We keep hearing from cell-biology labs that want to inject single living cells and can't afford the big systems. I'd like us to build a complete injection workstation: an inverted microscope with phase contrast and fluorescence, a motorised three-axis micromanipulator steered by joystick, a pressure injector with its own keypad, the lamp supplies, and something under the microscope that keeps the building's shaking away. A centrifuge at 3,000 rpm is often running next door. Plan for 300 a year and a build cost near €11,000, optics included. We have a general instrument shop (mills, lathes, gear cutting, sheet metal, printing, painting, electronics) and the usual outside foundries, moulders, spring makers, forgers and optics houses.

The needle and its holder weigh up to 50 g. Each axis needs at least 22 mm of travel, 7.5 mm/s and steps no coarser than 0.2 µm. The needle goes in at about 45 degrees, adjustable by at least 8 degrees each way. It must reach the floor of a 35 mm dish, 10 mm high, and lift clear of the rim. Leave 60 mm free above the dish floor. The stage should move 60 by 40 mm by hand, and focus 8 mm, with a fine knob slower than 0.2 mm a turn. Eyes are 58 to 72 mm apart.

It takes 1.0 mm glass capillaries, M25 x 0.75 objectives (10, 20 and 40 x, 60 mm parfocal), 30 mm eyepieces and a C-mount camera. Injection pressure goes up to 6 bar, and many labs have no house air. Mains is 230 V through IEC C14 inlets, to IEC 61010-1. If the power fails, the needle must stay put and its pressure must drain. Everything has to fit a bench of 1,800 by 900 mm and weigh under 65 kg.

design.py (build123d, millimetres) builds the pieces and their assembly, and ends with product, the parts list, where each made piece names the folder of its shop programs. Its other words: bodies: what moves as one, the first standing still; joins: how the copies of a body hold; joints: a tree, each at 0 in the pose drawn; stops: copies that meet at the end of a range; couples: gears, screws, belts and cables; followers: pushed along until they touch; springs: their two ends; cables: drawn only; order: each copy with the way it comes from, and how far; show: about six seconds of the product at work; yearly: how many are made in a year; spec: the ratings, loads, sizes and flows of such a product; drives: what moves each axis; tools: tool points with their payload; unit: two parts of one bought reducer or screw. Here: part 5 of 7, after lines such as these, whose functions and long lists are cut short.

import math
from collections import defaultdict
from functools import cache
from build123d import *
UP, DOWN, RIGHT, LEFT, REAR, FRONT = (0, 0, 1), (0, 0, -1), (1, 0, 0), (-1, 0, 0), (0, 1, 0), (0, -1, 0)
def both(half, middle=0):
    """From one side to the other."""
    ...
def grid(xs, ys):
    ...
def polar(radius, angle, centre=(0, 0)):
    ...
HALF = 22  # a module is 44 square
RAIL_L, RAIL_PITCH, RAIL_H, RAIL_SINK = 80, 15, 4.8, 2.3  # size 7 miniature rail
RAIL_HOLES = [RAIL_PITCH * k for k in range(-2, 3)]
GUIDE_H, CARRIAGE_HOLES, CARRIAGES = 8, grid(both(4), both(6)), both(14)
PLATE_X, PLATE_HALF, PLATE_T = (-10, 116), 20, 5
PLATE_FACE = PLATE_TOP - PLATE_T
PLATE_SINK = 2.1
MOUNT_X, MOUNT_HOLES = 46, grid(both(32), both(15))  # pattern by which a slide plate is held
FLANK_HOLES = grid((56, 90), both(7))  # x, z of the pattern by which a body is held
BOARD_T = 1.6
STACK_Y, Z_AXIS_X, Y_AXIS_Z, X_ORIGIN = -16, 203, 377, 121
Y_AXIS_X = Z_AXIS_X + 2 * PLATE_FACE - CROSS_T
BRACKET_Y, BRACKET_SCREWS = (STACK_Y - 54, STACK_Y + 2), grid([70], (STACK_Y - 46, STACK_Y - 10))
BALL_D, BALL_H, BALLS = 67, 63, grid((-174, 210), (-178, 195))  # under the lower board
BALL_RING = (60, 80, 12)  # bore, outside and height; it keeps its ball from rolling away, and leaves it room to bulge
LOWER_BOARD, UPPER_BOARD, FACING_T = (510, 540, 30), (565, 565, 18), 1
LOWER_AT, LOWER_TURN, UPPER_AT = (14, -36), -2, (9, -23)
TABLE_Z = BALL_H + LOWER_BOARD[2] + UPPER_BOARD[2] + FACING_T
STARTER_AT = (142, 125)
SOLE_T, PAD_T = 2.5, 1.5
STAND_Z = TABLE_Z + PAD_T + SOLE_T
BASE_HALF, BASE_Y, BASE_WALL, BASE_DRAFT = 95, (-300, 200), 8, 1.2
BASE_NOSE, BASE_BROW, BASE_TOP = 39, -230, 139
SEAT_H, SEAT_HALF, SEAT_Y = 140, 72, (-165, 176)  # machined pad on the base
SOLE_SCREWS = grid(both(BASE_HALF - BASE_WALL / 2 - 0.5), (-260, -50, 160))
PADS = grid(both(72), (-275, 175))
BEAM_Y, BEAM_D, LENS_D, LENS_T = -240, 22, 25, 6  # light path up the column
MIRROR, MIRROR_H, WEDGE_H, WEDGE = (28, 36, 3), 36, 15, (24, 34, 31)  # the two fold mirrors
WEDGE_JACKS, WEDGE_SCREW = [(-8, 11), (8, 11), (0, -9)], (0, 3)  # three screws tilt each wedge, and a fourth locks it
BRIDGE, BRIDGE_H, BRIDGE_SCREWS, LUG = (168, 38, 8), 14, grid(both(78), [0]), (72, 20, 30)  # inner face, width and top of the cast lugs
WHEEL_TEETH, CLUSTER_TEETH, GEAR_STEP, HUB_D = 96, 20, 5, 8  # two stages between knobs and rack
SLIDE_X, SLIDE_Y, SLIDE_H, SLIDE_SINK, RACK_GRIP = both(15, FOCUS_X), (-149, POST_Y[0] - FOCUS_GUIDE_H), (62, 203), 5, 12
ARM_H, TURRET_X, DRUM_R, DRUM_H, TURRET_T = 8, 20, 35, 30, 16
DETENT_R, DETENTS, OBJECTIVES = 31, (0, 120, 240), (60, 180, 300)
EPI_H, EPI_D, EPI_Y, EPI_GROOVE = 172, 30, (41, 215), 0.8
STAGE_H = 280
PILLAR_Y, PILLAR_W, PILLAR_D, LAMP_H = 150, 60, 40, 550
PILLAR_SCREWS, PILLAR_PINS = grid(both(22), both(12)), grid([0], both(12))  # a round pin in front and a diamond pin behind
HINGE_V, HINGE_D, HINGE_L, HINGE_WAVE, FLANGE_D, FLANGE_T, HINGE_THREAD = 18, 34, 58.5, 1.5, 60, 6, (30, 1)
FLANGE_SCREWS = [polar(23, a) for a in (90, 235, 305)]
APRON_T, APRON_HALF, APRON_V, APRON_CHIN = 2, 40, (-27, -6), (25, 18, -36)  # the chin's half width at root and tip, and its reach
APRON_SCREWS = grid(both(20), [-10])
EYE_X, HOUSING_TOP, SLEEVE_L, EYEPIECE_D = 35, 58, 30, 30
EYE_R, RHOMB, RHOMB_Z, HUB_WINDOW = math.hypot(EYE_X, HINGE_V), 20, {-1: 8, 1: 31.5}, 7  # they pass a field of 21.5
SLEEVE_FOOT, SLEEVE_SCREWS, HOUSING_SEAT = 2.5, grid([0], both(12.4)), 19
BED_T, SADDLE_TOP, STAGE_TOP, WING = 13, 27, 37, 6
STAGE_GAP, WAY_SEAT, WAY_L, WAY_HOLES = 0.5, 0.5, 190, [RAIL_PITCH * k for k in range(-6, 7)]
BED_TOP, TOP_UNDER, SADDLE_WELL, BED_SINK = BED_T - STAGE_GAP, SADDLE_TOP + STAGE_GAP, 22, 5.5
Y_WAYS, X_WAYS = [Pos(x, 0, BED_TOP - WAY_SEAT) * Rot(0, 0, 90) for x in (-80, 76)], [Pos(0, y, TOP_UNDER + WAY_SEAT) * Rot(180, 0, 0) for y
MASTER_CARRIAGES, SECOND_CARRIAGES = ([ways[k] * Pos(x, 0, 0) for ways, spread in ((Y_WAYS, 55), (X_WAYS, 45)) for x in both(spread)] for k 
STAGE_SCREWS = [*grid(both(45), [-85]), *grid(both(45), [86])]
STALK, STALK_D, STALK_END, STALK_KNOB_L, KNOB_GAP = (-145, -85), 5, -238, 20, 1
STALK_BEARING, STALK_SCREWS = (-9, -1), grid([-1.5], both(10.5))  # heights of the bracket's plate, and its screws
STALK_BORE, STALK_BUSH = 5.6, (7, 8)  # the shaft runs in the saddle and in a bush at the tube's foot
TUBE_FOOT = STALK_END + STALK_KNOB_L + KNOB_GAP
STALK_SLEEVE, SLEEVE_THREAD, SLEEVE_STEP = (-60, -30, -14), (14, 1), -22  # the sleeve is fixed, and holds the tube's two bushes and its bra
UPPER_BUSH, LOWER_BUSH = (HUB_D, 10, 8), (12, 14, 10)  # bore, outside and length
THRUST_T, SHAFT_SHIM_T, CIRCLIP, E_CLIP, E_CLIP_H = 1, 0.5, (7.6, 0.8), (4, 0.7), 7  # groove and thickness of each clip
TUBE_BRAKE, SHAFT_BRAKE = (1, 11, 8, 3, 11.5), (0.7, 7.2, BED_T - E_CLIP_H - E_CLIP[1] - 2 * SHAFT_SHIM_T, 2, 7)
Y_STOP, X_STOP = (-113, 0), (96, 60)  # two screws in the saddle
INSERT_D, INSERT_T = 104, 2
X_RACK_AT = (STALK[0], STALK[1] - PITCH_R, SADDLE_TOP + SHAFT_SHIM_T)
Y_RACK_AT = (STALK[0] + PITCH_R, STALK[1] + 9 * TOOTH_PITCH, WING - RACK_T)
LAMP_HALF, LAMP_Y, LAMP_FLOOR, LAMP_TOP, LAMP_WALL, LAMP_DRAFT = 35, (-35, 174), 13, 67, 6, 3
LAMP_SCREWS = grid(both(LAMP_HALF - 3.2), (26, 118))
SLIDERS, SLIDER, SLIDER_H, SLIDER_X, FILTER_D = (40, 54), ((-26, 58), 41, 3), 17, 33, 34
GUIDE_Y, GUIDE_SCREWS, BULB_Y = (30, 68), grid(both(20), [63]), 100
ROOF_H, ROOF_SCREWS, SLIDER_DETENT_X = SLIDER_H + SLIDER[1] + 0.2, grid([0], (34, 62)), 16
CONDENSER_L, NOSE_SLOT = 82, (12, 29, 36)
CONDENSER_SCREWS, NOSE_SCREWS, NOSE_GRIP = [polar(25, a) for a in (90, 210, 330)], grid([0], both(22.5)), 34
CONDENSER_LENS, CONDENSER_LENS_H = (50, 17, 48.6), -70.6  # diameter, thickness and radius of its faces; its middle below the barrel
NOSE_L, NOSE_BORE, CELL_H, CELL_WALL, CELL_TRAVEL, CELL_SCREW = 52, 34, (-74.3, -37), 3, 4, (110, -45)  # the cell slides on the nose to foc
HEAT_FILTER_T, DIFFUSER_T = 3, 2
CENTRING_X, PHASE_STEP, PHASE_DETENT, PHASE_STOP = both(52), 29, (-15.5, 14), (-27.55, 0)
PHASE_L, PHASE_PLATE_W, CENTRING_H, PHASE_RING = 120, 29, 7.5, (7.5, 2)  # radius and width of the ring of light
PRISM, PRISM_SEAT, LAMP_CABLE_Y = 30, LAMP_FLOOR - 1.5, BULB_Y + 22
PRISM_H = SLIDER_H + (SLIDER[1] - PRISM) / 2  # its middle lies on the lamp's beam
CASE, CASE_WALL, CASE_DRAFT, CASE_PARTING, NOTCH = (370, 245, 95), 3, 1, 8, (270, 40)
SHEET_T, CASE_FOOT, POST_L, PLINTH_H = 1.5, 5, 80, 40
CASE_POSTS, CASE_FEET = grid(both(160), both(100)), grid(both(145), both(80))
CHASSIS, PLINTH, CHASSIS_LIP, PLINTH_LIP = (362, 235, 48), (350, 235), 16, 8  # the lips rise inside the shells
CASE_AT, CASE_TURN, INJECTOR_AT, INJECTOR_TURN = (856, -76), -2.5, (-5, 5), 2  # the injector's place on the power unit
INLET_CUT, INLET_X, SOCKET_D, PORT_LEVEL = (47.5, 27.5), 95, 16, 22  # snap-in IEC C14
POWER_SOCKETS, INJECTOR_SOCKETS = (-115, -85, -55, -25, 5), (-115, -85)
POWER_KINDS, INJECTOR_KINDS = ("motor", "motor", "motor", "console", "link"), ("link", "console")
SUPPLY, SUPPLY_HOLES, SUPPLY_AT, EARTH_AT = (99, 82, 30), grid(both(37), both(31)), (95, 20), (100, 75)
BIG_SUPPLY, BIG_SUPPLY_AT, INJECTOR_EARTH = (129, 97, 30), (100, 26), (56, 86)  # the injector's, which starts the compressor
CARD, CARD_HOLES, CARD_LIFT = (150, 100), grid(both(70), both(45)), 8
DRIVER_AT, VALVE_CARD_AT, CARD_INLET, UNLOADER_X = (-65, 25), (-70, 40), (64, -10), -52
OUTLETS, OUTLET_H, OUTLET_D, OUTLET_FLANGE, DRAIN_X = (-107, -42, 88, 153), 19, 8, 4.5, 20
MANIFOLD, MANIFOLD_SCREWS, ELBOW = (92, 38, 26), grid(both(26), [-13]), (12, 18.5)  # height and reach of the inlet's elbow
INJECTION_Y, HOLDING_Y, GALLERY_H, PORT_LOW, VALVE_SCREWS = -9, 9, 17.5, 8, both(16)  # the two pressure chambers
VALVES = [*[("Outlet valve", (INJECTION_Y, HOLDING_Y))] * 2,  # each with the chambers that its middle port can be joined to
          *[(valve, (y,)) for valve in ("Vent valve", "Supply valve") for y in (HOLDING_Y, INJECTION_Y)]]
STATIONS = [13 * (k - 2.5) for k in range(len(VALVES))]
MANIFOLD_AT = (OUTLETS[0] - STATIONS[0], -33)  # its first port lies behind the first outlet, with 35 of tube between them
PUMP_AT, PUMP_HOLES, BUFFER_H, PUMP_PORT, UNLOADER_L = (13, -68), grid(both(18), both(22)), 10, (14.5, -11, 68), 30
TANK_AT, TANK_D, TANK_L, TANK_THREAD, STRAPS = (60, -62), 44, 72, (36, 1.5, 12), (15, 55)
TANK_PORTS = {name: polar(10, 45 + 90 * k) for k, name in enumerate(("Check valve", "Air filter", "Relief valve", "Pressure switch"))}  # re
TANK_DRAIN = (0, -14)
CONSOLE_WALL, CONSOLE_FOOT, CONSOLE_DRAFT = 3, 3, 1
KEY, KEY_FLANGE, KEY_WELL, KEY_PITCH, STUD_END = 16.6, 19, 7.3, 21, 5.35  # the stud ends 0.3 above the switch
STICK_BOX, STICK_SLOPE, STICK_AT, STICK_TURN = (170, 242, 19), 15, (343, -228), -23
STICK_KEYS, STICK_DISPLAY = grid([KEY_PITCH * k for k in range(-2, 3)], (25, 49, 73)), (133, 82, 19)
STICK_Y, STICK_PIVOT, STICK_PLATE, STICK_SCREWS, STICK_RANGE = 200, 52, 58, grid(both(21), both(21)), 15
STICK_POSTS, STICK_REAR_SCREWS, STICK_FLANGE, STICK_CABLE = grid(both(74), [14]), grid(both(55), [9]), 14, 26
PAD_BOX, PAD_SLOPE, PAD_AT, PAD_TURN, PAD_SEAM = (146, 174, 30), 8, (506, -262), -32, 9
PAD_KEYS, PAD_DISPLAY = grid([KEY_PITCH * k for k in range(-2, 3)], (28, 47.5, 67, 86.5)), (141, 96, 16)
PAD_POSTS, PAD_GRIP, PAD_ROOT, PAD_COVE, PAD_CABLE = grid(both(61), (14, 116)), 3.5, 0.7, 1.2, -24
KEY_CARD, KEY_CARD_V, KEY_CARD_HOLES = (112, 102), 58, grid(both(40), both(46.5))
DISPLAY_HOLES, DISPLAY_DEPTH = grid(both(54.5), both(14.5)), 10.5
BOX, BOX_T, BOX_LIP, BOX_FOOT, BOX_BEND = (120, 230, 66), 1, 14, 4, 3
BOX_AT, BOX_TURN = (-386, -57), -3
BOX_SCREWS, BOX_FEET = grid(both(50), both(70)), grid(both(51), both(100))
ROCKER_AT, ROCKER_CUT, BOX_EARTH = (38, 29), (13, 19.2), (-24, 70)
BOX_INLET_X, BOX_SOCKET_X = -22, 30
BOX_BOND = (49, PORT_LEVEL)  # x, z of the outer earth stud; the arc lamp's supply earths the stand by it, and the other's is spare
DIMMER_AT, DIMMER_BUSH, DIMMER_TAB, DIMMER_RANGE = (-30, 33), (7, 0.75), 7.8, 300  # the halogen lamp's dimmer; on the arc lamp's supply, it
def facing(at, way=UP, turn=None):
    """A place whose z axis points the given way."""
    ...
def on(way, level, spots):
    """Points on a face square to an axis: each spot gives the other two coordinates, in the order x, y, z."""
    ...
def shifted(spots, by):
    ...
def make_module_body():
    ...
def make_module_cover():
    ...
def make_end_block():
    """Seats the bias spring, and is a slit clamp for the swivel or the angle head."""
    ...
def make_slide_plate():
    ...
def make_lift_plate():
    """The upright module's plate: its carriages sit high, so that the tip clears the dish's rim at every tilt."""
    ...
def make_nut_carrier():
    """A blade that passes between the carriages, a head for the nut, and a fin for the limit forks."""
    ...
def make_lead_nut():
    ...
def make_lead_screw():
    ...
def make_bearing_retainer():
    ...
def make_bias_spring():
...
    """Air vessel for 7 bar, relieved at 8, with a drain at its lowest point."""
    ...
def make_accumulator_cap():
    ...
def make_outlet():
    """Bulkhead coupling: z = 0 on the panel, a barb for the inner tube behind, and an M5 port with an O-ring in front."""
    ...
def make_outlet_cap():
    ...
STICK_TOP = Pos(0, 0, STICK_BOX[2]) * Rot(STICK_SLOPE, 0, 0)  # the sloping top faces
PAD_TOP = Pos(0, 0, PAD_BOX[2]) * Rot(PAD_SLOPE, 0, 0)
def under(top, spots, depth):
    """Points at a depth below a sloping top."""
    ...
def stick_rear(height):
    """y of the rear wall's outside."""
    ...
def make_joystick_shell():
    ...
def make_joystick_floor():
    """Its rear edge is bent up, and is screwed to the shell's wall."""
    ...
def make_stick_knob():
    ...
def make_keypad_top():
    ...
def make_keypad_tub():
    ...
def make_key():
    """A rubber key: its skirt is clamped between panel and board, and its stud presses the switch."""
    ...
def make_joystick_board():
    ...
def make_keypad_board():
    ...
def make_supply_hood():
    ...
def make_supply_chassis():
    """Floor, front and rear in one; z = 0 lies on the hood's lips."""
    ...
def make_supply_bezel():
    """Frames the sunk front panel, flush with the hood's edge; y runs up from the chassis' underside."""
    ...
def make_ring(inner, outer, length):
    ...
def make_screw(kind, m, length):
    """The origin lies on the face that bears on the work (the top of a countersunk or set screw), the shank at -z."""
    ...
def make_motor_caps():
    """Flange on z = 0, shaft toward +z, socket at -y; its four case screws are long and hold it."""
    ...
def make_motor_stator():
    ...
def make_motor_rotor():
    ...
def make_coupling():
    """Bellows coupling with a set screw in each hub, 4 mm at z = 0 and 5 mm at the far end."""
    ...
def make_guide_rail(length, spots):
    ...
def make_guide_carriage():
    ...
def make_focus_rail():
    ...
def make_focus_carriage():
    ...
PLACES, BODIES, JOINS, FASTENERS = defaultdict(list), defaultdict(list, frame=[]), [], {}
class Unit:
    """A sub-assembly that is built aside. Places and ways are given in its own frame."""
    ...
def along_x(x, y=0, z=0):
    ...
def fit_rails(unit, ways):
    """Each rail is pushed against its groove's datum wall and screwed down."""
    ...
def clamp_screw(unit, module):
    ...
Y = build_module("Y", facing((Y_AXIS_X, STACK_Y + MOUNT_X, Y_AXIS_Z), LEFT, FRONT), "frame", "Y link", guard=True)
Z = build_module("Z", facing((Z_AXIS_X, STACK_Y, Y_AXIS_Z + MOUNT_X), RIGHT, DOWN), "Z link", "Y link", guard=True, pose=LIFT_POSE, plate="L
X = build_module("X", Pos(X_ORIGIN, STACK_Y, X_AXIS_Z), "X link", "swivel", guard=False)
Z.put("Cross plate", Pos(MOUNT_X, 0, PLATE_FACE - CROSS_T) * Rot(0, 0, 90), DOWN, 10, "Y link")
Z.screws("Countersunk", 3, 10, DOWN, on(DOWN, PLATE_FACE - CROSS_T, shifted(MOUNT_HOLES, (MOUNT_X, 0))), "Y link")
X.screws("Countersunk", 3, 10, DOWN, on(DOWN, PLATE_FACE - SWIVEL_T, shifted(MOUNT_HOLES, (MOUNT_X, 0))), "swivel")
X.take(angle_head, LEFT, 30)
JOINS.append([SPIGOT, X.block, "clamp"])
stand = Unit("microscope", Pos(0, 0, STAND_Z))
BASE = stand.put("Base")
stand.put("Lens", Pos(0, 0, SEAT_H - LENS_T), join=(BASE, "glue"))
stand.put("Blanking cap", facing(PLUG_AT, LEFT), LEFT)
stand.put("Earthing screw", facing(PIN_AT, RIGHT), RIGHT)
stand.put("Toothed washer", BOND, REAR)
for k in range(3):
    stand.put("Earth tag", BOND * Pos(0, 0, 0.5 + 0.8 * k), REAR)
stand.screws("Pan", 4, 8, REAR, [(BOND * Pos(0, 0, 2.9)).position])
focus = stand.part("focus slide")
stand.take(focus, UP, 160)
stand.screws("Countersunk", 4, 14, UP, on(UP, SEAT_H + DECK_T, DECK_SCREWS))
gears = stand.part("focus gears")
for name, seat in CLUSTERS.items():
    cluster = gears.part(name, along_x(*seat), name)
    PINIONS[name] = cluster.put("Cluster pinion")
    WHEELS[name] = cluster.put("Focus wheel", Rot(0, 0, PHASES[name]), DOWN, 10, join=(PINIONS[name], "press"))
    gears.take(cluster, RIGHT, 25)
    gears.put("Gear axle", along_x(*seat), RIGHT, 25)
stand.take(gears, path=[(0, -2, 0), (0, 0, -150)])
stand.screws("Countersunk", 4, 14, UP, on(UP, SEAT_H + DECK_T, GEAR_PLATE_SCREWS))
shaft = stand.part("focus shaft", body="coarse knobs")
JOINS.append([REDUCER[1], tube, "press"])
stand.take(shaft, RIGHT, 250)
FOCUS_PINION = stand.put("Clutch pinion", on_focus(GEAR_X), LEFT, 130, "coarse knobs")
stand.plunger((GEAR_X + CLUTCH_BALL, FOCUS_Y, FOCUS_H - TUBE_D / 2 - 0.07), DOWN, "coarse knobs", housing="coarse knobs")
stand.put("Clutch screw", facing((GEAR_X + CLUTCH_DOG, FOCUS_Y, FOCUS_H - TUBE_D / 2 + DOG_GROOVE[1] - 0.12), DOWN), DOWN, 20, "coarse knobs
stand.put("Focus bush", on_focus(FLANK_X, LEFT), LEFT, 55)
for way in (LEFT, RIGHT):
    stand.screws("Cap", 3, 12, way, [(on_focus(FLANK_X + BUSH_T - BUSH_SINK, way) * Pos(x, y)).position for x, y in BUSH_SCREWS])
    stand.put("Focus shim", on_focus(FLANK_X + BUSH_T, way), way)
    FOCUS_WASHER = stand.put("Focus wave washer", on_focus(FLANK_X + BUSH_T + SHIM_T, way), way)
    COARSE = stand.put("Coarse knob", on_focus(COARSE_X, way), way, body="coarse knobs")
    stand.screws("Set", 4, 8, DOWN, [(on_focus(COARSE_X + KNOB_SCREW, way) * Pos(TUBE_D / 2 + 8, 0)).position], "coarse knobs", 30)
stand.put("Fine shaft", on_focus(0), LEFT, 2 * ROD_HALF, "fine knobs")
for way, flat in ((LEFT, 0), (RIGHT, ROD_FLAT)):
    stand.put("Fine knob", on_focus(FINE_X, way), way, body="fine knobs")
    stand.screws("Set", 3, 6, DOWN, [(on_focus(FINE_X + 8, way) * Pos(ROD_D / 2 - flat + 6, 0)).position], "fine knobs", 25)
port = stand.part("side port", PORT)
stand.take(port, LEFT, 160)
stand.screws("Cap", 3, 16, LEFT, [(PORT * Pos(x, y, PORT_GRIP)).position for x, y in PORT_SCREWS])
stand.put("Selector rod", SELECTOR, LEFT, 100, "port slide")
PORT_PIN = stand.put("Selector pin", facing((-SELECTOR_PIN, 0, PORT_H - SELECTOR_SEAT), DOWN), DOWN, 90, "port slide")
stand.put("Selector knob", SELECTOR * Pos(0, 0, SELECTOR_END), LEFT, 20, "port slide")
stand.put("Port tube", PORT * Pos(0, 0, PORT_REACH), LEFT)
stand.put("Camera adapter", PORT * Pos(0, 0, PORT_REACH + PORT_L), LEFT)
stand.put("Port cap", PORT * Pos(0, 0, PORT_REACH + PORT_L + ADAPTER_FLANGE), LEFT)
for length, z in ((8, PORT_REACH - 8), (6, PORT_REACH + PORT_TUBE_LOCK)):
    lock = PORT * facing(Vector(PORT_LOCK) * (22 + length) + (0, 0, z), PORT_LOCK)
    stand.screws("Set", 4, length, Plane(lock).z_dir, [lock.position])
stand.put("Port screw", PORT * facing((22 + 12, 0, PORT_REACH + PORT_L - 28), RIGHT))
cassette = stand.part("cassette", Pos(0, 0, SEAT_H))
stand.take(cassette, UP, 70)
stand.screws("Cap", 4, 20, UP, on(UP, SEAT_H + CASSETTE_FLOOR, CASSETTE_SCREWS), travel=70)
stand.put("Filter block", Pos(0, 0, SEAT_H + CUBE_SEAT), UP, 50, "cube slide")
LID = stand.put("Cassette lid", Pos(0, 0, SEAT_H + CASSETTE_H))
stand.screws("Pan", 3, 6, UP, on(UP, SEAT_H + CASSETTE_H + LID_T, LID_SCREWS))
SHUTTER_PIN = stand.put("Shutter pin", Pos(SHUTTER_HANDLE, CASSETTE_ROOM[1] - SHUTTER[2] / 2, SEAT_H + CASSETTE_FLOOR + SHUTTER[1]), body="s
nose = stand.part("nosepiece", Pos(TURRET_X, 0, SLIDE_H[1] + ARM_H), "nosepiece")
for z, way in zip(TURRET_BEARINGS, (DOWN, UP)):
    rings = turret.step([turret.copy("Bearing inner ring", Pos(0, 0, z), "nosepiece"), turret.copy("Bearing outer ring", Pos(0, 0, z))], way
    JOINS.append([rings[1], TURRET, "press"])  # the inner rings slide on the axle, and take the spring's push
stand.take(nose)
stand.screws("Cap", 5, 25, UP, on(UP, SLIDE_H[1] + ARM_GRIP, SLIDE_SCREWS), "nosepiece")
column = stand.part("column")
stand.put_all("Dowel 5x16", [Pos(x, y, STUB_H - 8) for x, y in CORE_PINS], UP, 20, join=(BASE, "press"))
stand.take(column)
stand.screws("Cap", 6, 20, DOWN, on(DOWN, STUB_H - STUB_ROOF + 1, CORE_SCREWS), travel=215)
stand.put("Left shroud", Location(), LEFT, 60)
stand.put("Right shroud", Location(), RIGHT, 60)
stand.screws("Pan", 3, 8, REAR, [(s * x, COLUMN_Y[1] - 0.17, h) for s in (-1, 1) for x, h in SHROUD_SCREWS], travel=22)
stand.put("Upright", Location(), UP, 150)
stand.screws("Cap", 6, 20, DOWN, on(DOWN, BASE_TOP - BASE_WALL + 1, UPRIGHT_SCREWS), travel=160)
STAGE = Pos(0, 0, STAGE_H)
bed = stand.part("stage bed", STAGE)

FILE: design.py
Y_RACK = bed.put("Rack", Pos(Y_RACK_AT) * Rot(0, 0, 90), DOWN)
bed.screws("Cap", 2, 8, UP, on(UP, BED_TOP - PLATE_SINK, rack_screws(Y_RACK_AT, 90)))
fit_rails(bed, Y_WAYS)
hanger = bed.part("hanger")
hanger.take(Y)
hanger.put("Mount bracket")
hanger.screws("Cap", 3, 10, UP, [(Y_AXIS_X - z, STACK_Y + MOUNT_X - x, Y_AXIS_Z + HALF + 4.8 - STAND_Z - STAGE_H) for x, z in FLANK_HOLES])
bed.take(hanger, DOWN, 40)
bed.screws("Cap", 5, 16, DOWN, on(DOWN, -8, BRACKET_SCREWS))
stand.take(bed, UP, 80)
stand.screws("Cap", 5, 16, UP, on(UP, STAGE_H + BED_TOP - BED_SINK, STAGE_SCREWS))
saddle = stand.part("saddle", STAGE, "saddle")
saddle.put("Stage saddle")
for place in (*MASTER_CARRIAGES, *SECOND_CARRIAGES):
    saddle.put("Stage carriage", place, -Plane(place).z_dir, 15)
    saddle.screws("Cap", 2, 5, Plane(place).z_dir, carriage_screws(place, GUIDE_H + PLATE_T - PLATE_SINK), travel=12)
stand.take(saddle, REAR, 220)
Y_PIN, = stand.screws("Cap", 4, 12, UP, [(*Y_STOP, STAGE_H + SADDLE_WELL)], "saddle")
stand.put_all("Objective", [Pos(*polar(TURRET_X, a, (TURRET_X, 0)), SLIDE_H[1] + ARM_H + DRUM_H + TURRET_T) for a in OBJECTIVES], UP, 70, "turret")

ON_STALK = STAGE * Pos(*STALK, 0)
x_shaft = stand.part("stalk shaft", ON_STALK, "X knob")
rod = x_shaft.put("Stalk shaft")
X_PINION = x_shaft.put("Shaft pinion", Pos(0, 0, X_RACK_AT[2]) * Rot(0, 0, -90), UP, 10, join=(rod, "press"))
x_shaft.put("Shaft washer", Pos(0, 0, SADDLE_TOP), DOWN, 270, "saddle")
stand.take(x_shaft, UP, 280)

stand.put("Shaft washer", ON_STALK * Pos(0, 0, BED_T - SHAFT_SHIM_T), DOWN, 260, "saddle")
X_BRAKE = [stand.put("Shaft brake spring", ON_STALK * Pos(0, 0, BED_T - SHAFT_SHIM_T - SHAFT_BRAKE[2]), DOWN, 260, "saddle"),
           stand.put("Shaft washer", ON_STALK * Pos(0, 0, E_CLIP_H + E_CLIP[1]), DOWN, 260, "X knob")]
stand.put("Shaft clip", ON_STALK * Pos(0, 0, E_CLIP_H), LEFT, 15, "X knob")
stalk = stand.part("stalk", ON_STALK, "saddle")
sleeve = stalk.put("Stalk sleeve")
stalk.put("Upper tube bush", Pos(0, 0, STALK_BEARING[1] - UPPER_BUSH[2]), UP, 15, join=(sleeve, "press"))
stalk.put("Lower tube bush", Pos(0, 0, STALK_SLEEVE[0]), DOWN, 15, join=(sleeve, "press"))
stalk.put("Stalk bracket", Location(), UP, 15)  # with threadlocker
y_tube = stalk.part("tube", body="Y knob")
rod = y_tube.put("Stalk tube")
y_tube.put("Stalk bush", Pos(0, 0, TUBE_FOOT), DOWN, 12, join=(rod, "press"))
y_tube.put("Y knob", Pos(0, 0, TUBE_FOOT), DOWN)
y_tube.screws("Set", 3, 4, REAR, [(0, 10.5, TUBE_FOOT + STALK_KNOB_L / 2)])
Y_BRAKE = [y_tube.put("Tube washer", Pos(0, 0, SLEEVE_STEP - TUBE_BRAKE[2] - 2 * THRUST_T), UP, 50),
           y_tube.put("Tube brake spring", Pos(0, 0, SLEEVE_STEP - TUBE_BRAKE[2] - THRUST_T), UP, 50, "saddle")]
y_tube.put("Tube washer", Pos(0, 0, SLEEVE_STEP - THRUST_T), UP, 50, "saddle")
stalk.take(y_tube, DOWN, 80)
stalk.put("Tube washer", Pos(0, 0, STALK_BEARING[1]), UP, 20)
stalk.put("Tube circlip", Pos(0, 0, STALK_BEARING[1] + THRUST_T) * Rot(0, 0, -90), UP, 20, "Y knob")
Y_PINION = stalk.put("Tube pinion", Pos(0, 0, Y_RACK_AT[2]), UP, 15, "Y knob", (rod, "press"))
stand.take(stalk, DOWN, 260)
stand.screws("Cap", 3, 16, UP, on(UP, STAGE_H + SADDLE_TOP - 4, shifted(STALK_SCREWS, STALK)), "saddle")
stand.put("X knob", ON_STALK * Pos(0, 0, STALK_END) * Rot(0, 0, 90), DOWN, body="X knob")
stand.screws("Set", 3, 6, LEFT, [(STALK[0] - 8.5, STALK[1], STAGE_H + STALK_END + STALK_KNOB_L / 2)], "X knob", 15)
table = stand.part("stage top", STAGE, "stage")
TOP = table.put("Stage top")
fit_rails(table, X_WAYS)
stand.take(table, RIGHT, 300)
X_PIN, = stand.screws("Cap", 4, 20, DOWN, [(*X_STOP, STAGE_H + BED_T)], "saddle", 25)
X_RACK = stand.put("Rack", STAGE * Pos(X_RACK_AT), FRONT, 20, "stage")
stand.screws("Countersunk", 2, 8, UP, on(UP, STAGE_H + STAGE_TOP, rack_screws(X_RACK_AT, 0)), "stage")
INSERT = stand.put("Stage insert", STAGE * Pos(0, 0, STAGE_TOP - INSERT_T), UP, 10, "stage", (TOP, "rests"))

# ---- Pillar, illuminators and condenser
for pin, sunk, (x, y) in zip(("Dowel 5x16", "Diamond pin"), (8, 0), PILLAR_PINS):  # the lands stand square to the line between the pins
    stand.put(pin, Pos(x, y + PILLAR_Y, SEAT_H - sunk), UP, 20, join=(BASE, "press"))
stand.put("Pillar", Pos(0, PILLAR_Y, SEAT_H), UP, 200)
stand.screws("Cap", 6, 20, DOWN, on(DOWN, BASE_TOP - BASE_WALL + 1, shifted(PILLAR_SCREWS, (0, PILLAR_Y))), travel=160)
stand.put("Epi tube", facing((0, EPI_Y[0], EPI_H), REAR), REAR, 180)
stand.screws("Set", 6, 12, RIGHT, [(EPI_D / 2 + 12, PILLAR_Y, EPI_H)])
stand.put("Arc lamp house", Pos(0, EPI_Y[1] - 20, EPI_H), REAR)
stand.screws("Set", 4, 6, UP, [(0, EPI_Y[1] - 10, EPI_H + EPI_D / 2 - EPI_GROOVE + 6)])

LAMP = Pos(0, 0, LAMP_H)
lamp = stand.part("lamp head", LAMP)
floor = lamp.put("Lamp floor")
barrel = lamp.part("barrel")
BARREL = barrel.put("Condenser barrel")
barrel.put("Diffuser", Pos(0, 0, -DIFFUSER_T - 0.1), UP, 10, join=(BARREL, "glue"))
lamp.take(barrel, DOWN, 40)
lamp.screws("Cap", 3, 12, UP, on(UP, LAMP_FLOOR - 6, CONDENSER_SCREWS))
condenser = lamp.part("condenser", Pos(0, 0, -CONDENSER_L))
NOSE = condenser.put("Condenser nose")
PHASE_PLUNGER = condenser.plunger((*PHASE_DETENT, -NOSE_SLOT[1]), UP, "phase detent")
phase = condenser.part("phase slider", Pos(0, 0, -NOSE_SLOT[1]), "phase slider")
PHASE, deck = phase.put("Phase slider"), NOSE_SLOT[1] - NOSE_SLOT[0]
PHASE_PIN = phase.put("Dowel 3x8", Pos(*PHASE_STOP, -3.6), DOWN, 12, join=(PHASE, "press"))
ring_plate = phase.put("Phase plate", Pos(0, 0, deck))
phase.put("Phase ring", Pos(0, 0, deck + SHEET_T), join=(ring_plate, "glue"))
phase.put_all("Centring block", [Pos(x, 0, deck + SHEET_T) * Rot(0, 0, turn) for x, turn in zip(CENTRING_X, (180, 0))])
CENTRING = phase.put_all("Centring screw", [Pos(x, 0, deck + SHEET_T + CENTRING_H) for x in CENTRING_X], UP, 25)
condenser.take(phase, UP, 40)
lamp.take(condenser, DOWN, 20)
lamp.screws("Cap", 3, 40, DOWN, on(DOWN, -CONDENSER_L - NOSE_GRIP, NOSE_SCREWS), travel=70)
cell = lamp.part("lens cell", Pos(0, 0, -CONDENSER_L), "condenser")
mount = cell.put("Condenser cell")
cell.put("Condenser lens", Pos(0, 0, CONDENSER_LENS_H), UP, 60, join=(mount, "glue"))
lamp.take(cell, DOWN, 25)
CELL_WAY = (*polar(1, CELL_SCREW[0]), 0)
CELL_LOCK = lamp.put("Holder screw", facing((*polar(CONDENSER_LENS[0] / 2 - 0.8 + 6, CELL_SCREW[0]), CELL_SCREW[1] - CONDENSER_L), CELL_WAY), CELL_WAY, 15, "condenser")
seat = lamp.put("Prism seat", Pos(0, 0, PRISM_SEAT), join=(floor, "glue"))
lamp.put("Lamp prism", Pos(0, 0, PRISM_H), join=(seat, "glue"))
lamp.bush("Lamp cable", facing((0, LAMP_CABLE_Y, 0), DOWN), SHEET_T, floor)
GUIDE = lamp.put("Filter guide")
lamp.screws("Cap", 3, 12, DOWN, on(DOWN, 6, GUIDE_SCREWS))
lamp.put("Guide roof", Pos(0, 0, ROOF_H))
lamp.screws("Countersunk", 2, 6, UP, on(UP, ROOF_H + SHEET_T, ROOF_SCREWS))
lamp.put("Heat filter", facing((0, GUIDE_Y[1] - LENS_T, SLIDER_H + SLIDER[1] / 2), FRONT), REAR, 15)  # shut in by the lens, and free to grow
lamp.put("Collector lens", facing((0, GUIDE_Y[1], SLIDER_H + SLIDER[1] / 2), FRONT), REAR, 15, join=(GUIDE, "glue"))
lamp.put("Halogen lamp", Pos(0, BULB_Y, LAMP_FLOOR))
lamp.screws("Pan", 3, 8, UP, on(UP, LAMP_FLOOR + 3, grid(both(12), [BULB_Y])))
stand.take(lamp, UP, 60)
stand.screws("Cap", 6, 16, UP, on(UP, LAMP_H + LAMP_FLOOR - 7, shifted(PILLAR_SCREWS, (0, PILLAR_Y))))
stand.put("Lamp hood", LAMP, UP, 60)
stand.screws("Cap", 3, 20, DOWN, on(DOWN, LAMP_H, LAMP_SCREWS), travel=190)
FILTER_CLICKS = {}
for k, (y, glass) in enumerate(zip(SLIDERS, ("Yellow filter", "Grey filter")), 1):
    slider = stand.part(f"filter slider {k}", LAMP * facing((SLIDER_X, y + SLIDER[2] / 2, SLIDER_H + SLIDER[1] / 2), FRONT, RIGHT), f"filter slider {k}")
    frame = slider.put("Filter slider")
    slider.put(glass, join=(frame, "glue"))
    stand.take(slider, RIGHT, 40)
    FILTER_CLICKS[k] = [stand.plunger((SLIDER_DETENT_X, y, LAMP_H + SLIDER_H), DOWN, f"filter {k} detent", kind="Light")[1], frame]

# ---- Binocular head, and the plate that closes the base
HINGE = HEAD * Pos(0, HINGE_V, 0)
head = stand.part("binocular head", HINGE)
HUB = head.put("Hinge hub")
EYE_PINS = head.put_all("Dowel 3x8", [Pos(*eye_stop(side), 3 - 8) for side in (-1, 1)], UP, 12, join=(HUB, "press"))
stand.take(head, HEAD_WAY, 30)
stand.screws("Countersunk", 3, 12, HEAD_WAY, [(HINGE * Pos(x, y)).position for x, y in FLANGE_SCREWS])
stand.put("Head apron", HEAD * Pos(0, 0, -FLANGE_T), HEAD_WAY, 80)
stand.screws("Cap", 2, 6, HEAD_WAY, [on_head(x, y, APRON_T - FLANGE_T) for x, y in APRON_SCREWS], travel=80)
HINGE_WASHER = stand.put("Hinge wave washer", HINGE, HEAD_WAY, 80)
HALVES = {"left": -1, "right": 1}
CARRIERS = {name: stand.put(f"{name.title()} prism carrier", HINGE * toward_eye(side), HEAD_WAY, 80, f"{name} eye") for name, side in HALVES.items()}
HINGE_CAP = stand.put("Hinge cap", HINGE * Pos(0, 0, HINGE_L), HEAD_WAY, 80)
HOUSINGS = {}
for name, side in HALVES.items():
    half, body = HINGE * toward_eye(side), f"{name} eye"
    optics = stand.part(f"{name} rhomb", half * Pos(0, 0, RHOMB_Z[side]), body)
    rhomb = optics.put("Eye prism", join=(CARRIERS[name], "glue"))
    if name == "left":
        optics.put("Head splitter", join=(rhomb, "glue"))
        optics.put("Path glass", Pos(EYE_R, 0, RHOMB), join=(rhomb, "glue"))  # makes up for the splitter's glass in the other eye's path
    stand.take(optics, Plane(half).x_dir, 60)
    HOUSINGS[name] = stand.put(f"{name.title()} prism housing", HINGE, Plane(half).x_dir, 45, body)
    screw = half * housing_screw(side, HOUSING_SEAT)
    stand.screws("Cap", 3, 8, Plane(screw).z_dir, [screw.position], body, 25)
    eye = HINGE * Pos(side * EYE_X, -HINGE_V, HOUSING_TOP) * toward_eye(side)
    stand.put("Eyepiece sleeve", eye * Rot(0, 0, 90 - 90 * side), HEAD_WAY, 30, body)
    stand.screws("Cap", 2, 6, HEAD_WAY, [(eye * Pos(x, y, SLEEVE_FOOT - 6)).position for x, y in SLEEVE_SCREWS], body)
    stand.step([stand.copy(piece, eye * Pos(0, 0, SLEEVE_L), body) for piece in ("Eyepiece", "Eye lens")], HEAD_WAY, 30)
    lock = eye * facing((0, side * (EYEPIECE_D / 2 + 5), 12), (0, side, 0))
    stand.screws("Set", 3, 5, Plane(lock).z_dir, [lock.position], body, 10)

for name, place in (("rear", Location()), ("front", Pos(0, BEAM_Y, 0) * Rot(0, 0, 180))):
    fold, under_side = stand.part(f"{name} mirror", place), BRIDGE_H - BRIDGE[2]
    fold.put("Mirror bridge", Pos(0, 0, under_side))
    fold.screws("Set", 3, 8, DOWN, on(DOWN, WEDGE_H - 8, WEDGE_JACKS))
    wedge = fold.put("Mirror wedge", Pos(0, 0, WEDGE_H))
    fold.screws("Cap", 4, 16, DOWN, [(*WEDGE_SCREW, under_side)])
    fold.put("Mirror", Pos(0, 0, WEDGE_H) * MIRROR_FACE * Pos(0, 0, -MIRROR[2]), Plane(MIRROR_FACE).z_dir, join=(wedge, "glue"))
    stand.take(fold, DOWN, 60)
    stand.screws("Cap", 4, 16, DOWN, [(place * Pos(x, y, under_side)).position for x, y in BRIDGE_SCREWS])

sole = stand.part("sole")
plate = sole.put("Sole plate")
sole.put_all("Stand pad", [Pos(x, y, -SOLE_T) for x, y in PADS], DOWN, 10, join=(plate, "glue"))
stand.take(sole, DOWN, 60)
stand.screws("Countersunk", 3, 8, DOWN, on(DOWN, -SOLE_T, SOLE_SCREWS))


# ---- Power unit and injector
CONNECTORS = {"motor": ("Panel socket", "Cable plug"), "console": ("Console socket", "Console plug"), "link": ("Link socket", "Link plug"),
              "halogen": ("Lamp socket", "Lamp plug"), "arc": ("Arc socket", "Arc plug")}


def fit_earth_stud(unit, place, sheet):
    out = Plane(place).z_dir
    unit.put("Earth stud", place, -out, 12, join=(sheet, "press"))  # clinched into the bare steel
    for piece, level in (("Toothed washer", 0), ("Earth tag", 0.5), ("Earth nut", 1.3)):
        unit.put(piece, place * Pos(0, 0, SHEET_T + level), out)


def build_case(name, frame, chassis, card, card_at, supply, earth_at, sockets, kinds, rise):
    """What both cases hold; the shell goes on later, with close_case."""
    case = Unit(name, frame)
    case.floor, case.rise, rear = case.put(chassis), rise, CHASSIS[1] / 2
    case.put_all("Clinch standoff", [Pos(x, y, 0) for x, y in shifted(CARD_HOLES, card_at)], DOWN, 12, join=(case.floor, "press"))
    case.put("Mains inlet", facing((INLET_X, rear, PORT_LEVEL), REAR, RIGHT), REAR, join=(case.floor, "snap"))
    case.ports = [(CONNECTORS[kind], facing((x, rear, PORT_LEVEL), REAR, RIGHT)) for x, kind in zip(sockets, kinds)]
    for (socket, _), place in case.ports:
        case.put(socket, place, REAR)
    case.put_all("Socket nut", [facing((x, rear - SHEET_T, PORT_LEVEL), FRONT, RIGHT) for x in sockets], FRONT, 14)
    fit_earth_stud(case, Pos(*earth_at, 0), case.floor)
    source, case.supply_size, case.supply_at = supply
    case.put(source, Pos(*case.supply_at, SHEET_T))
    case.screws("Pan", 3, 4, DOWN, on(DOWN, 0, shifted(SUPPLY_HOLES, case.supply_at)))
    case.put(card, Pos(*card_at, CARD_LIFT))
    case.screws("Pan", 3, 6, UP, on(UP, CARD_LIFT + BOARD_T, shifted(CARD_HOLES, card_at)))
    case.put_all("Case foot", [Pos(x, y, 0) for x, y in CASE_FEET], DOWN, 10, join=(case.floor, "glue"))
    case.sockets, case.earth_at = sockets, earth_at
    return case


def close_case(case):
    top = case.part("shell", Pos(0, 0, case.rise))
    shell = top.put("Case shell")
    top.put_all("Brass insert", [facing((x, y, SHEET_T + POST_L), DOWN) for x, y in CASE_POSTS], DOWN, 20, join=(shell, "press"))  # melted in
    top.put_all("Long standoff", [Pos(x, y, SHEET_T) for x, y in CASE_POSTS], DOWN, 95)
    if case.rise:
        top.put_all("Short standoff", [Pos(x, y, SHEET_T - case.rise) for x, y in CASE_POSTS], DOWN, 20)
    case.take(top, UP, 140)
    case.screws("Pan", 4, 8, DOWN, on(DOWN, 0, CASE_POSTS))
    for (_, plug), place in case.ports:
        case.put(plug, place, REAR, 20)


CASES = Pos(*CASE_AT, CASE_FOOT) * Rot(0, 0, CASE_TURN)
power = build_case("power unit", CASES, "Power chassis", "Driver board", DRIVER_AT, ("Power supply", SUPPLY, SUPPLY_AT), EARTH_AT, POWER_SOCKETS, POWER_KINDS, 0)
close_case(power)

injector = build_case("injector", CASES * Pos(*INJECTOR_AT, CASE[2] + CASE_FOOT) * Rot(0, 0, INJECTOR_TURN),
                      "Injector plinth", "Valve board", VALVE_CARD_AT, ("Injector supply", BIG_SUPPLY, BIG_SUPPLY_AT), INJECTOR_EARTH, INJECTOR_SOCKETS, INJECTOR_KINDS, PLINTH_H)
panel = -PLINTH[1] / 2
# The two left-hand outlets are served by the manifold; the right-hand pair is only capped
for way, xs in ((FRONT, OUTLETS), (REAR, [DRAIN_X])):
    seats = [facing((x, -way[1] * panel, OUTLET_H), way) for x in xs]
    injector.put_all("Outlet", seats, way)
    injector.put_all("Outlet nut", [seat * Pos(0, 0, -SHEET_T - 4) for seat in seats], -Vector(way), 18)
for x, piece in zip(OUTLETS, ("Tube plug", "White outlet cap", "Grey outlet cap", "Grey outlet cap")):
    mouth = facing((x, panel - OUTLET_FLANGE, OUTLET_H), FRONT)
    injector.put("Outlet O-ring", mouth * Pos(0, 0, -0.4), FRONT, 10)
    injector.put(piece, mouth, FRONT)

valves = injector.part("manifold", Pos(*MANIFOLD_AT, SHEET_T))
valves.put("Manifold")
for (valve, chambers), x in zip(VALVES, STATIONS):
    valves.put(valve, Pos(x, 0, MANIFOLD[2]) * Rot(0, 0, 0 if HOLDING_Y in chambers else 180))
valves.screws("Cap", 2, 12, UP, on(UP, MANIFOLD[2] + 8, grid(STATIONS, VALVE_SCREWS)))
for fitting, x in zip(("Push-in fitting", "Push-in fitting", "Silencer", "Silencer"), STATIONS):
    valves.put(fitting, facing((x, -MANIFOLD[1] / 2, PORT_LOW), FRONT), FRONT)
valves.put("Push-in elbow", facing((MANIFOLD[0] / 2, 0, PORT_LOW), RIGHT, UP), RIGHT)
valves.put_all("Pressure sensor", [facing((-MANIFOLD[0] / 2, y, GALLERY_H), LEFT, UP) for y in (INJECTION_Y, HOLDING_Y)], LEFT)
injector.take(valves)
injector.screws("Pan", 3, 6, DOWN, on(DOWN, 0, shifted(MANIFOLD_SCREWS, MANIFOLD_AT)))

pump = injector.part("compressor", Pos(*PUMP_AT, SHEET_T))
pump.put("Compressor", Pos(0, 0, BUFFER_H))
pump.put_all("Rubber mount", [Pos(x, y, 0) for x, y in PUMP_HOLES], DOWN)
pump.screws("Pan", 3, 6, UP, on(UP, BUFFER_H + 3, PUMP_HOLES), travel=80)
pump.put("Unloader valve", Pos(0, 0, BUFFER_H) * facing(PUMP_PORT, RIGHT), RIGHT)
injector.take(pump)
injector.screws("Pan", 3, 5, DOWN, on(DOWN, 0, shifted(PUMP_HOLES, PUMP_AT)))

tank = injector.part("accumulator", along_x(*TANK_AT, SHEET_T + TANK_D / 2 + 1))
vessel = tank.put("Accumulator")
lid = tank.part("cap", Pos(0, 0, TANK_L))
lid.put("Accumulator cap")
lid.put("Accumulator O-ring", Pos(0, 0, -1.5), DOWN, 15)
for fitting, spot in TANK_PORTS.items():
    lid.put(fitting, Pos(*spot, 6))
tank.take(lid, UP, 20)
tank.put("Drain valve", facing((*TANK_DRAIN, 0), DOWN), DOWN)
for x in STRAPS:
    tank.put("Tank strap", along_x(0).inverse() * Pos(x, 0, -TANK_D / 2 - 1), DOWN if x < TANK_L / 2 else UP, 70, join=(vessel, "clamp"))
injector.take(tank)
injector.screws("Pan", 3, 5, DOWN, on(DOWN, 0, strap_screws()))
close_case(injector)


# ---- Consoles
def fit_keys(unit, top, keys, colours, card, display, v):
    """Keys, board and display go into the shell from behind its sloping top."""
    back = -Plane(top).z_dir
    for colour in dict.fromkeys(colours):
        unit.put_all(f"{colour} key", [top * Pos(*spot, -KEY_WELL) for spot, c in zip(keys, colours) if c == colour], back, 12)
    unit.put(card, top * Pos(0, KEY_CARD_V, -KEY_WELL - BOARD_T), back, 60)
    unit.screws("Tapping", 2.2, 6.5, back, under(top, shifted(KEY_CARD_HOLES, (0, KEY_CARD_V)), KEY_WELL + BOARD_T))
    unit.put(display, top * Pos(0, v, -DISPLAY_DEPTH), back, 70)
    unit.screws("Tapping", 2.2, 6.5, back, under(top, shifted(DISPLAY_HOLES, (0, v)), DISPLAY_DEPTH + BOARD_T))


console = Unit("joystick console", Pos(*STICK_AT, CONSOLE_FOOT) * Rot(0, 0, STICK_TURN))
shell = console.put("Joystick shell")
fit_keys(console, STICK_TOP, STICK_KEYS, ["Yellow"] * 6 + ["Orange"] * 3 + ["White"] * 6, "Joystick board", "Joystick display", STICK_DISPLAY[0])
STICK = Pos(0, STICK_Y, STICK_PIVOT)
console.step([console.copy("Joystick gimbal", STICK), console.copy("Joystick lever", STICK, "joystick")], DOWN, 130)
console.screws("Tapping", 2.9, 9.5, DOWN, on(DOWN, STICK_PLATE - 2, shifted(STICK_SCREWS, (0, STICK_Y))), travel=70)
console.put("Stick knob", STICK * Pos(0, 0, 49), body="joystick")
console.screws("Set", 3, 6, REAR, [(0, STICK_Y + 10, STICK_PIVOT + 59)], "joystick")
console.put("Inject button", STICK * Pos(0, 0, 84.5), body="joystick")
console.bush("Console cable", facing((0, stick_rear(STICK_CABLE), STICK_CABLE), REAR), CONSOLE_WALL, shell)
floor = console.put("Joystick floor", Location(), DOWN)
console.screws("Tapping", 2.9, 9.5, DOWN, on(DOWN, 0, STICK_POSTS))
console.screws("Tapping", 2.9, 6.5, REAR, [(x, stick_rear(z - 2), z) for x, z in STICK_REAR_SCREWS])
console.put_all("Console foot", [Pos(x, y, 0) for x, y in grid(both(60), (25, STICK_BOX[1] - 25))], DOWN, 10, join=(floor, "glue"))

keypad = Unit("injector keypad", Pos(*PAD_AT, CONSOLE_FOOT) * Rot(0, 0, PAD_TURN))
keypad.put("Keypad top", PAD_TOP)
fit_keys(keypad, PAD_TOP, PAD_KEYS, ["Grey"] * len(PAD_KEYS), "Keypad board", "Keypad display", PAD_DISPLAY[0])
tub = keypad.part("tub", PAD_TOP)
shell = tub.put("Keypad tub")
tub.bush("Console cable", facing((0, PAD_BOX[1] - 0.2, PAD_CABLE), REAR), CONSOLE_WALL, shell)
keypad.take(tub, -Plane(PAD_TOP).z_dir, 40)
keypad.screws("Tapping", 2.9, 9.5, -Plane(PAD_TOP).z_dir, under(PAD_TOP, PAD_POSTS, PAD_SEAM + PAD_GRIP), travel=60)
keypad.put_all("Console foot", [Pos(x, y, 0) for x, y in grid(both(45), (24, PAD_BOX[1] - 16))], DOWN, 10, join=(shell, "glue"))

# ---- Lamp supplies
supplies = []
for k, (source, kind) in enumerate((("Arc lamp ballast", "arc"), ("Halogen power supply", "halogen"))):
    box = Unit(f"lamp supply {k + 1}", Pos(*BOX_AT, BOX_FOOT + k * (BOX[2] + BOX_FOOT)) * Rot(0, 0, BOX_TURN) * Pos(0, 0, BOX_T))
    y = BOX[1] / 2 - 1
    chassis = box.put("Supply chassis")
    fit_earth_stud(box, Pos(*BOX_EARTH, 0), chassis)
    fit_earth_stud(box, facing((BOX_BOND[0], y - SHEET_T, BOX_BOND[1]), REAR, RIGHT), chassis)
    box.put(source, Pos(0, 0, SHEET_T) * Rot(0, 0, 90), UP, 70)
    box.screws("Pan", 3, 4, DOWN, [(v, u, 0) for u, v in SUPPLY_HOLES])
    box.put("Rocker switch", facing((ROCKER_AT[0], -y, ROCKER_AT[1]), FRONT, UP), FRONT, join=(chassis, "snap"))
    box.put("Mains inlet", facing((BOX_INLET_X, y, PORT_LEVEL), REAR, RIGHT), REAR, join=(chassis, "snap"))
    (socket, plug), outlet = CONNECTORS[kind], facing((BOX_SOCKET_X, y, PORT_LEVEL), REAR, RIGHT)
    box.put(socket, outlet, REAR)
    box.put("Socket nut", facing((BOX_SOCKET_X, y - SHEET_T, PORT_LEVEL), FRONT, RIGHT), FRONT, 14)
    box.control = facing((DIMMER_AT[0], SHEET_T - y, DIMMER_AT[1]), FRONT, RIGHT)
    if kind == "arc":
        box.put("Start button", box.control, REAR, 25)
    else:
        DIMMER = box.step([box.copy("Dimmer body", box.control), box.copy("Dimmer shaft", box.control, "dimmer")], REAR, 25)
    box.put("Control nut", box.control * Pos(0, 0, SHEET_T), FRONT, 25)
    if kind == "halogen":
        box.put("Dimmer knob", box.control * Pos(0, 0, 7), FRONT, 25, "dimmer")
        box.screws("Set", 3, 6, UP, [(box.control * Pos(0, 7.5, 13)).position], "dimmer", 15)
    hood = box.put("Supply hood", Pos(0, 0, -BOX_T), FRONT, BOX[1] + 20)
    box.put("Supply bezel", facing((0, -y, 0), FRONT, RIGHT), FRONT, 30, join=(chassis, "glue"))
    box.put_all("Small toothed washer", [Pos(x, y, -BOX_T - 0.4) for x, y in BOX_SCREWS], DOWN, 10)  # they earth the hood through its paint
    box.screws("Tapping", 2.9, 6.5, DOWN, on(DOWN, -BOX_T - 0.4, BOX_SCREWS))
    box.put_all("Supply foot", [Pos(x, y, -BOX_T) for x, y in BOX_FEET], DOWN, 10, join=(hood, "glue"))
    box.put(plug, outlet, REAR, 20)
    supplies.append(box)

# ---- The workstation
bench = Unit("bench")
LOWER = Pos(*LOWER_AT, 0) * Rot(0, 0, LOWER_TURN)
balls = bench.put_all("Tennis ball", [LOWER * Pos(x, y, 0) for x, y in BALLS])

ringed = bench.part("ringed board", LOWER * Pos(0, 0, BALL_H))
lower = ringed.put("Lower board")
ringed.put_all("Ball ring", [Pos(x, y, -BALL_RING[2]) for x, y in BALLS], DOWN, 15, join=(lower, "glue"))
bench.take(ringed, UP, 40)
upper = bench.put("Upper board", Pos(*UPPER_AT, BALL_H + LOWER_BOARD[2]), join=(lower, "rests"))
facing_sheet = bench.put("Board facing", Pos(*UPPER_AT, TABLE_Z - FACING_T), join=(upper, "glue"))
bench.take(stand, UP, 60)
bench.take(Z, RIGHT, 40)
bench.screws("Countersunk", 3, 10, RIGHT, [(Z_AXIS_X + PLATE_FACE, STACK_Y + y, Y_AXIS_Z + z) for y, z in MOUNT_HOLES], "Y link")
bench.put("Culture dish", Pos(0, 0, STAND_Z + STAGE_H + STAGE_TOP), LEFT, 120, "stage", (INSERT, "rests"))
bench.take(X, UP, 20)
clamp_screw(bench, Z)
bench.put("Lamp starter", Pos(*STARTER_AT, TABLE_Z), RIGHT, 100, join=(facing_sheet, "rests"))
for unit in (power, injector, console, keypad, *supplies):
    bench.take(unit, UP if unit is not console else RIGHT, 120)
JOINS += [[lower, ball, "rests"] for ball in balls]
JOINS += [[f"Stand pad-{k}", facing_sheet, "rests"] for k in range(1, 5)]
JOINS += [[f"Case foot-{k}", "Case shell-1", "rests"] for k in range(5, 9)]
JOINS += [[f"Supply foot-{k}", "Supply hood-1", "rests"] for k in range(5, 9)]


def copies(piece, shape):
    return [place * shape for place in PLACES[piece]]


def screw_copies(piece):
    return copies(piece, make_screw(*FASTENERS[piece]))


if __name__ == "__main__":
    assembly = Compound(children=[
        *copies("Module body", make_module_body()),  # Module body
        *copies("Module cover", make_module_cover()),  # Module cover
        *copies("End block", make_end_block()),  # End block
        *copies("Slide plate", make_slide_plate()),  # Slide plate
        *copies("Lift plate", make_lift_plate()),  # Lift plate
        *copies("Nut carrier", make_nut_carrier()),  # Nut carrier
        *copies("Lead nut", make_lead_nut()),  # Lead nut
        *copies("Lead screw", make_lead_screw()),  # Lead screw
        *copies("Bearing retainer", make_bearing_retainer()),  # Bearing retainer
        *copies("Bias spring", make_bias_spring()),  # Bias spring
        *copies("Lift spring", make_lift_spring()),  # Lift spring
        *copies("Limit board", make_limit_board()),  # Limit board
        *copies("Cable hood", make_cable_hood()),  # Cable hood
        *copies("Motor guard", make_motor_guard()),  # Motor guard
        *copies("Mount bracket", make_mount_bracket()),  # Mount bracket
        *copies("Cross plate", make_cross_plate()),  # Cross plate
        *copies("Swivel plate", make_swivel_plate()),  # Swivel plate
        *copies("Head spigot", make_head_spigot()),  # Head spigot
        *copies("Angle arm", make_angle_arm()),  # Angle arm
        *copies("Tool carrier", make_tool_carrier()),  # Tool carrier
        *copies("Holder tube", make_holder_tube()),  # Holder tube
        *copies("Grip head", make_grip_head()),  # Grip head
        *copies("Tube nut", make_tube_nut()),  # Tube nut
        *copies("Tension sleeve", make_tension_sleeve()),  # Tension sleeve
        *copies("Depth ring", make_depth_ring()),  # Depth ring
        *copies("Lower board", make_lower_board()),  # Lower board
        *copies("Upper board", make_upper_board()),  # Upper board
        *copies("Board facing", make_board_facing()),  # Board facing
        *copies("Ball ring", make_ball_ring()),  # Ball ring
        *copies("Base", make_base()),  # Base
        *copies("Sole plate", make_sole_plate()),  # Sole plate
        *copies("Mirror wedge", make_mirror_wedge()),  # Mirror wedge
        *copies("Mirror bridge", make_mirror_bridge()),  # Mirror bridge
        *copies("Deck plate", make_deck_plate()),  # Deck plate
        *copies("Guide post", make_guide_post()),  # Guide post
        *copies("Focus slide", make_focus_slide()),  # Focus slide
        *copies("Focus arm", make_focus_arm()),  # Focus arm
        *copies("Nosepiece drum", make_nosepiece_drum()),  # Nosepiece drum
        *copies("Turret", make_turret()),  # Turret
        *copies("Click ring", make_click_ring()),  # Click ring
        *copies("Turret spring", make_turret_spring()),  # Turret spring
        *copies("Tube pinion", make_tube_pinion()),  # Tube pinion
        *copies("Shaft pinion", make_shaft_pinion()),  # Shaft pinion
        *copies("Clutch pinion", make_clutch_pinion()),  # Clutch pinion
        *copies("Cluster pinion", make_cluster_pinion()),  # Cluster pinion
        *copies("Focus wheel", make_focus_wheel()),  # Focus wheel
        *copies("Gear plate", make_gear_plate()),  # Gear plate
        *copies("Rack", make_rack()),  # Rack
        *copies("Focus tube", make_focus_tube()),  # Focus tube
        *copies("Fine shaft", make_fine_shaft()),  # Fine shaft
        *copies("Focus bush", make_focus_bush()),  # Focus bush
        *copies("Coarse knob", make_coarse_knob()),  # Coarse knob
        *copies("Fine knob", make_fine_knob()),  # Fine knob
        *copies("Port mount", make_port_mount()),  # Port mount
        *copies("Port slide", make_port_slide()),  # Port slide
        *copies("Selector rod", make_selector_rod()),  # Selector rod
        *copies("Port tube", make_port_tube()),  # Port tube
        *copies("Camera adapter", make_camera_adapter()),  # Camera adapter
        *copies("Port cap", make_port_cap()),  # Port cap
        *copies("Blanking cap", make_blanking_cap()),  # Blanking cap
        *copies("Cassette", make_cassette()),  # Cassette
        *copies("Cassette lid", make_cassette_lid()),  # Cassette lid
        *copies("Cube slide", make_cube_slide()),  # Cube slide
        *copies("Cube lever", make_cube_lever()),  # Cube lever
        *copies("Shutter", make_shutter()),  # Shutter
        *copies("Epi tube", make_epi_tube()),  # Epi tube
        *copies("Upright", make_upright()),  # Upright
        *copies("Pillar", make_pillar()),  # Pillar
        *copies("Column post", make_column_post()),  # Column post
        *copies("Left shroud", make_left_shroud()),  # Left shroud
        *copies("Right shroud", make_right_shroud()),  # Right shroud
        *copies("Head apron", make_head_apron()),  # Head apron
        *copies("Stage yoke", make_stage_yoke()),  # Stage yoke
        *copies("Shield", make_shield()),  # Shield
        *copies("Hinge hub", make_hinge_hub()),  # Hinge hub
        *copies("Hinge cap", make_hinge_cap()),  # Hinge cap
        *copies("Left prism carrier", make_left_prism_carrier()),  # Left prism carrier
        *copies("Right prism carrier", make_right_prism_carrier()),  # Right prism carrier
        *copies("Left prism housing", make_left_prism_housing()),  # Left prism housing
        *copies("Right prism housing", make_right_prism_housing()),  # Right prism housing
        *copies("Eyepiece sleeve", make_eyepiece_sleeve()),  # Eyepiece sleeve
        *copies("Stage bed", make_stage_bed()),  # Stage bed
        *copies("Stage saddle", make_stage_saddle()),  # Stage saddle
        *copies("Stage top", make_stage_top()),  # Stage top
        *copies("Stage insert", make_stage_insert()),  # Stage insert
        *copies("Stalk bracket", make_stalk_bracket()),  # Stalk bracket
        *copies("Stalk shaft", make_stalk_shaft()),  # Stalk shaft
        *copies("Stalk tube", make_stalk_tube()),  # Stalk tube
        *copies("Stalk sleeve", make_stalk_sleeve()),  # Stalk sleeve
        *copies("Tube brake spring", make_tube_brake_spring()),  # Tube brake spring
        *copies("Shaft brake spring", make_shaft_brake_spring()),  # Shaft brake spring
        *copies("Y knob", make_y_knob()),  # Y knob
        *copies("X knob", make_x_knob()),  # X knob
        *copies("Lamp floor", make_lamp_floor()),  # Lamp floor
        *copies("Prism seat", make_prism_seat()),  # Prism seat
        *copies("Lamp hood", make_lamp_hood()),  # Lamp hood
        *copies("Filter guide", make_filter_guide()),  # Filter guide
        *copies("Guide roof", make_guide_roof()),  # Guide roof
        *copies("Filter slider", make_filter_slider()),  # Filter slider
        *copies("Condenser barrel", make_condenser_barrel()),  # Condenser barrel
        *copies("Condenser nose", make_condenser_nose()),  # Condenser nose
        *copies("Condenser cell", make_condenser_cell()),  # Condenser cell
        *copies("Phase slider", make_phase_slider()),  # Phase slider
        *copies("Phase plate", make_phase_plate()),  # Phase plate
        *copies("Phase ring", make_phase_ring()),  # Phase ring
        *copies("Centring block", make_centring_block()),  # Centring block
        *copies("Case shell", make_case_shell()),  # Case shell
        *copies("Power chassis", make_power_chassis()),  # Power chassis
        *copies("Injector plinth", make_injector_plinth()),  # Injector plinth
        *copies("Driver board", make_driver_board()),  # Driver board
        *copies("Valve board", make_valve_board()),  # Valve board
        *copies("Manifold", make_manifold()),  # Manifold
        *copies("Accumulator", make_accumulator()),  # Accumulator
        *copies("Accumulator cap", make_accumulator_cap()),  # Accumulator cap
        *copies("Outlet", make_outlet()),  # Outlet
        *copies("White outlet cap", make_outlet_cap()),  # White outlet cap
        *copies("Grey outlet cap", make_outlet_cap()),  # Grey outlet cap
        *copies("Joystick shell", make_joystick_shell()),  # Joystick shell
        *copies("Joystick floor", make_joystick_floor()),  # Joystick floor
        *copies("Stick knob", make_stick_knob()),  # Stick knob
        *copies("Joystick board", make_joystick_board()),  # Joystick board
        *copies("Keypad top", make_keypad_top()),  # Keypad top
        *copies("Keypad tub", make_keypad_tub()),  # Keypad tub
        *copies("Keypad board", make_keypad_board()),  # Keypad board
        *copies("Yellow key", make_key()),  # Yellow key
        *copies("Orange key", make_key()),  # Orange key
        *copies("White key", make_key()),  # White key
        *copies("Grey key", make_key()),  # Grey key
        *copies("Supply hood", make_supply_hood()),  # Supply hood
        *copies("Supply chassis", make_supply_chassis()),  # Supply chassis
        *copies("Supply bezel", make_supply_bezel()),  # Supply bezel
        *copies("Motor caps", make_motor_caps()),  # Motor caps
        *copies("Motor stator", make_motor_stator()),  # Motor stator
        *copies("Motor rotor", make_motor_rotor()),  # Motor rotor
        *copies("Bellows coupling", make_coupling()),  # Bellows coupling
        *copies("Guide rail", make_guide_rail(RAIL_L, RAIL_HOLES)),  # Guide rail
        *copies("Guide carriage", make_guide_carriage()),  # Guide carriage
        *copies("Stage rail", make_guide_rail(WAY_L, WAY_HOLES)),  # Stage rail
        *copies("Stage carriage", make_guide_carriage()),  # Stage carriage
        *copies("Focus rail", make_focus_rail()),  # Focus rail
        *copies("Focus carriage", make_focus_carriage()),  # Focus carriage
        *copies("Stalk bush", make_ring(STALK_D + 0.04, *STALK_BUSH)),  # Stalk bush
        *copies("Upper tube bush", make_ring(UPPER_BUSH[0] + 0.04, *UPPER_BUSH[1:])),  # Upper tube bush
        *copies("Lower tube bush", make_ring(LOWER_BUSH[0] + 0.04, *LOWER_BUSH[1:])),  # Lower tube bush
        *copies("Tube washer", make_ring(HUB_D + 0.1, LOWER_BUSH[0], THRUST_T)),  # Tube washer
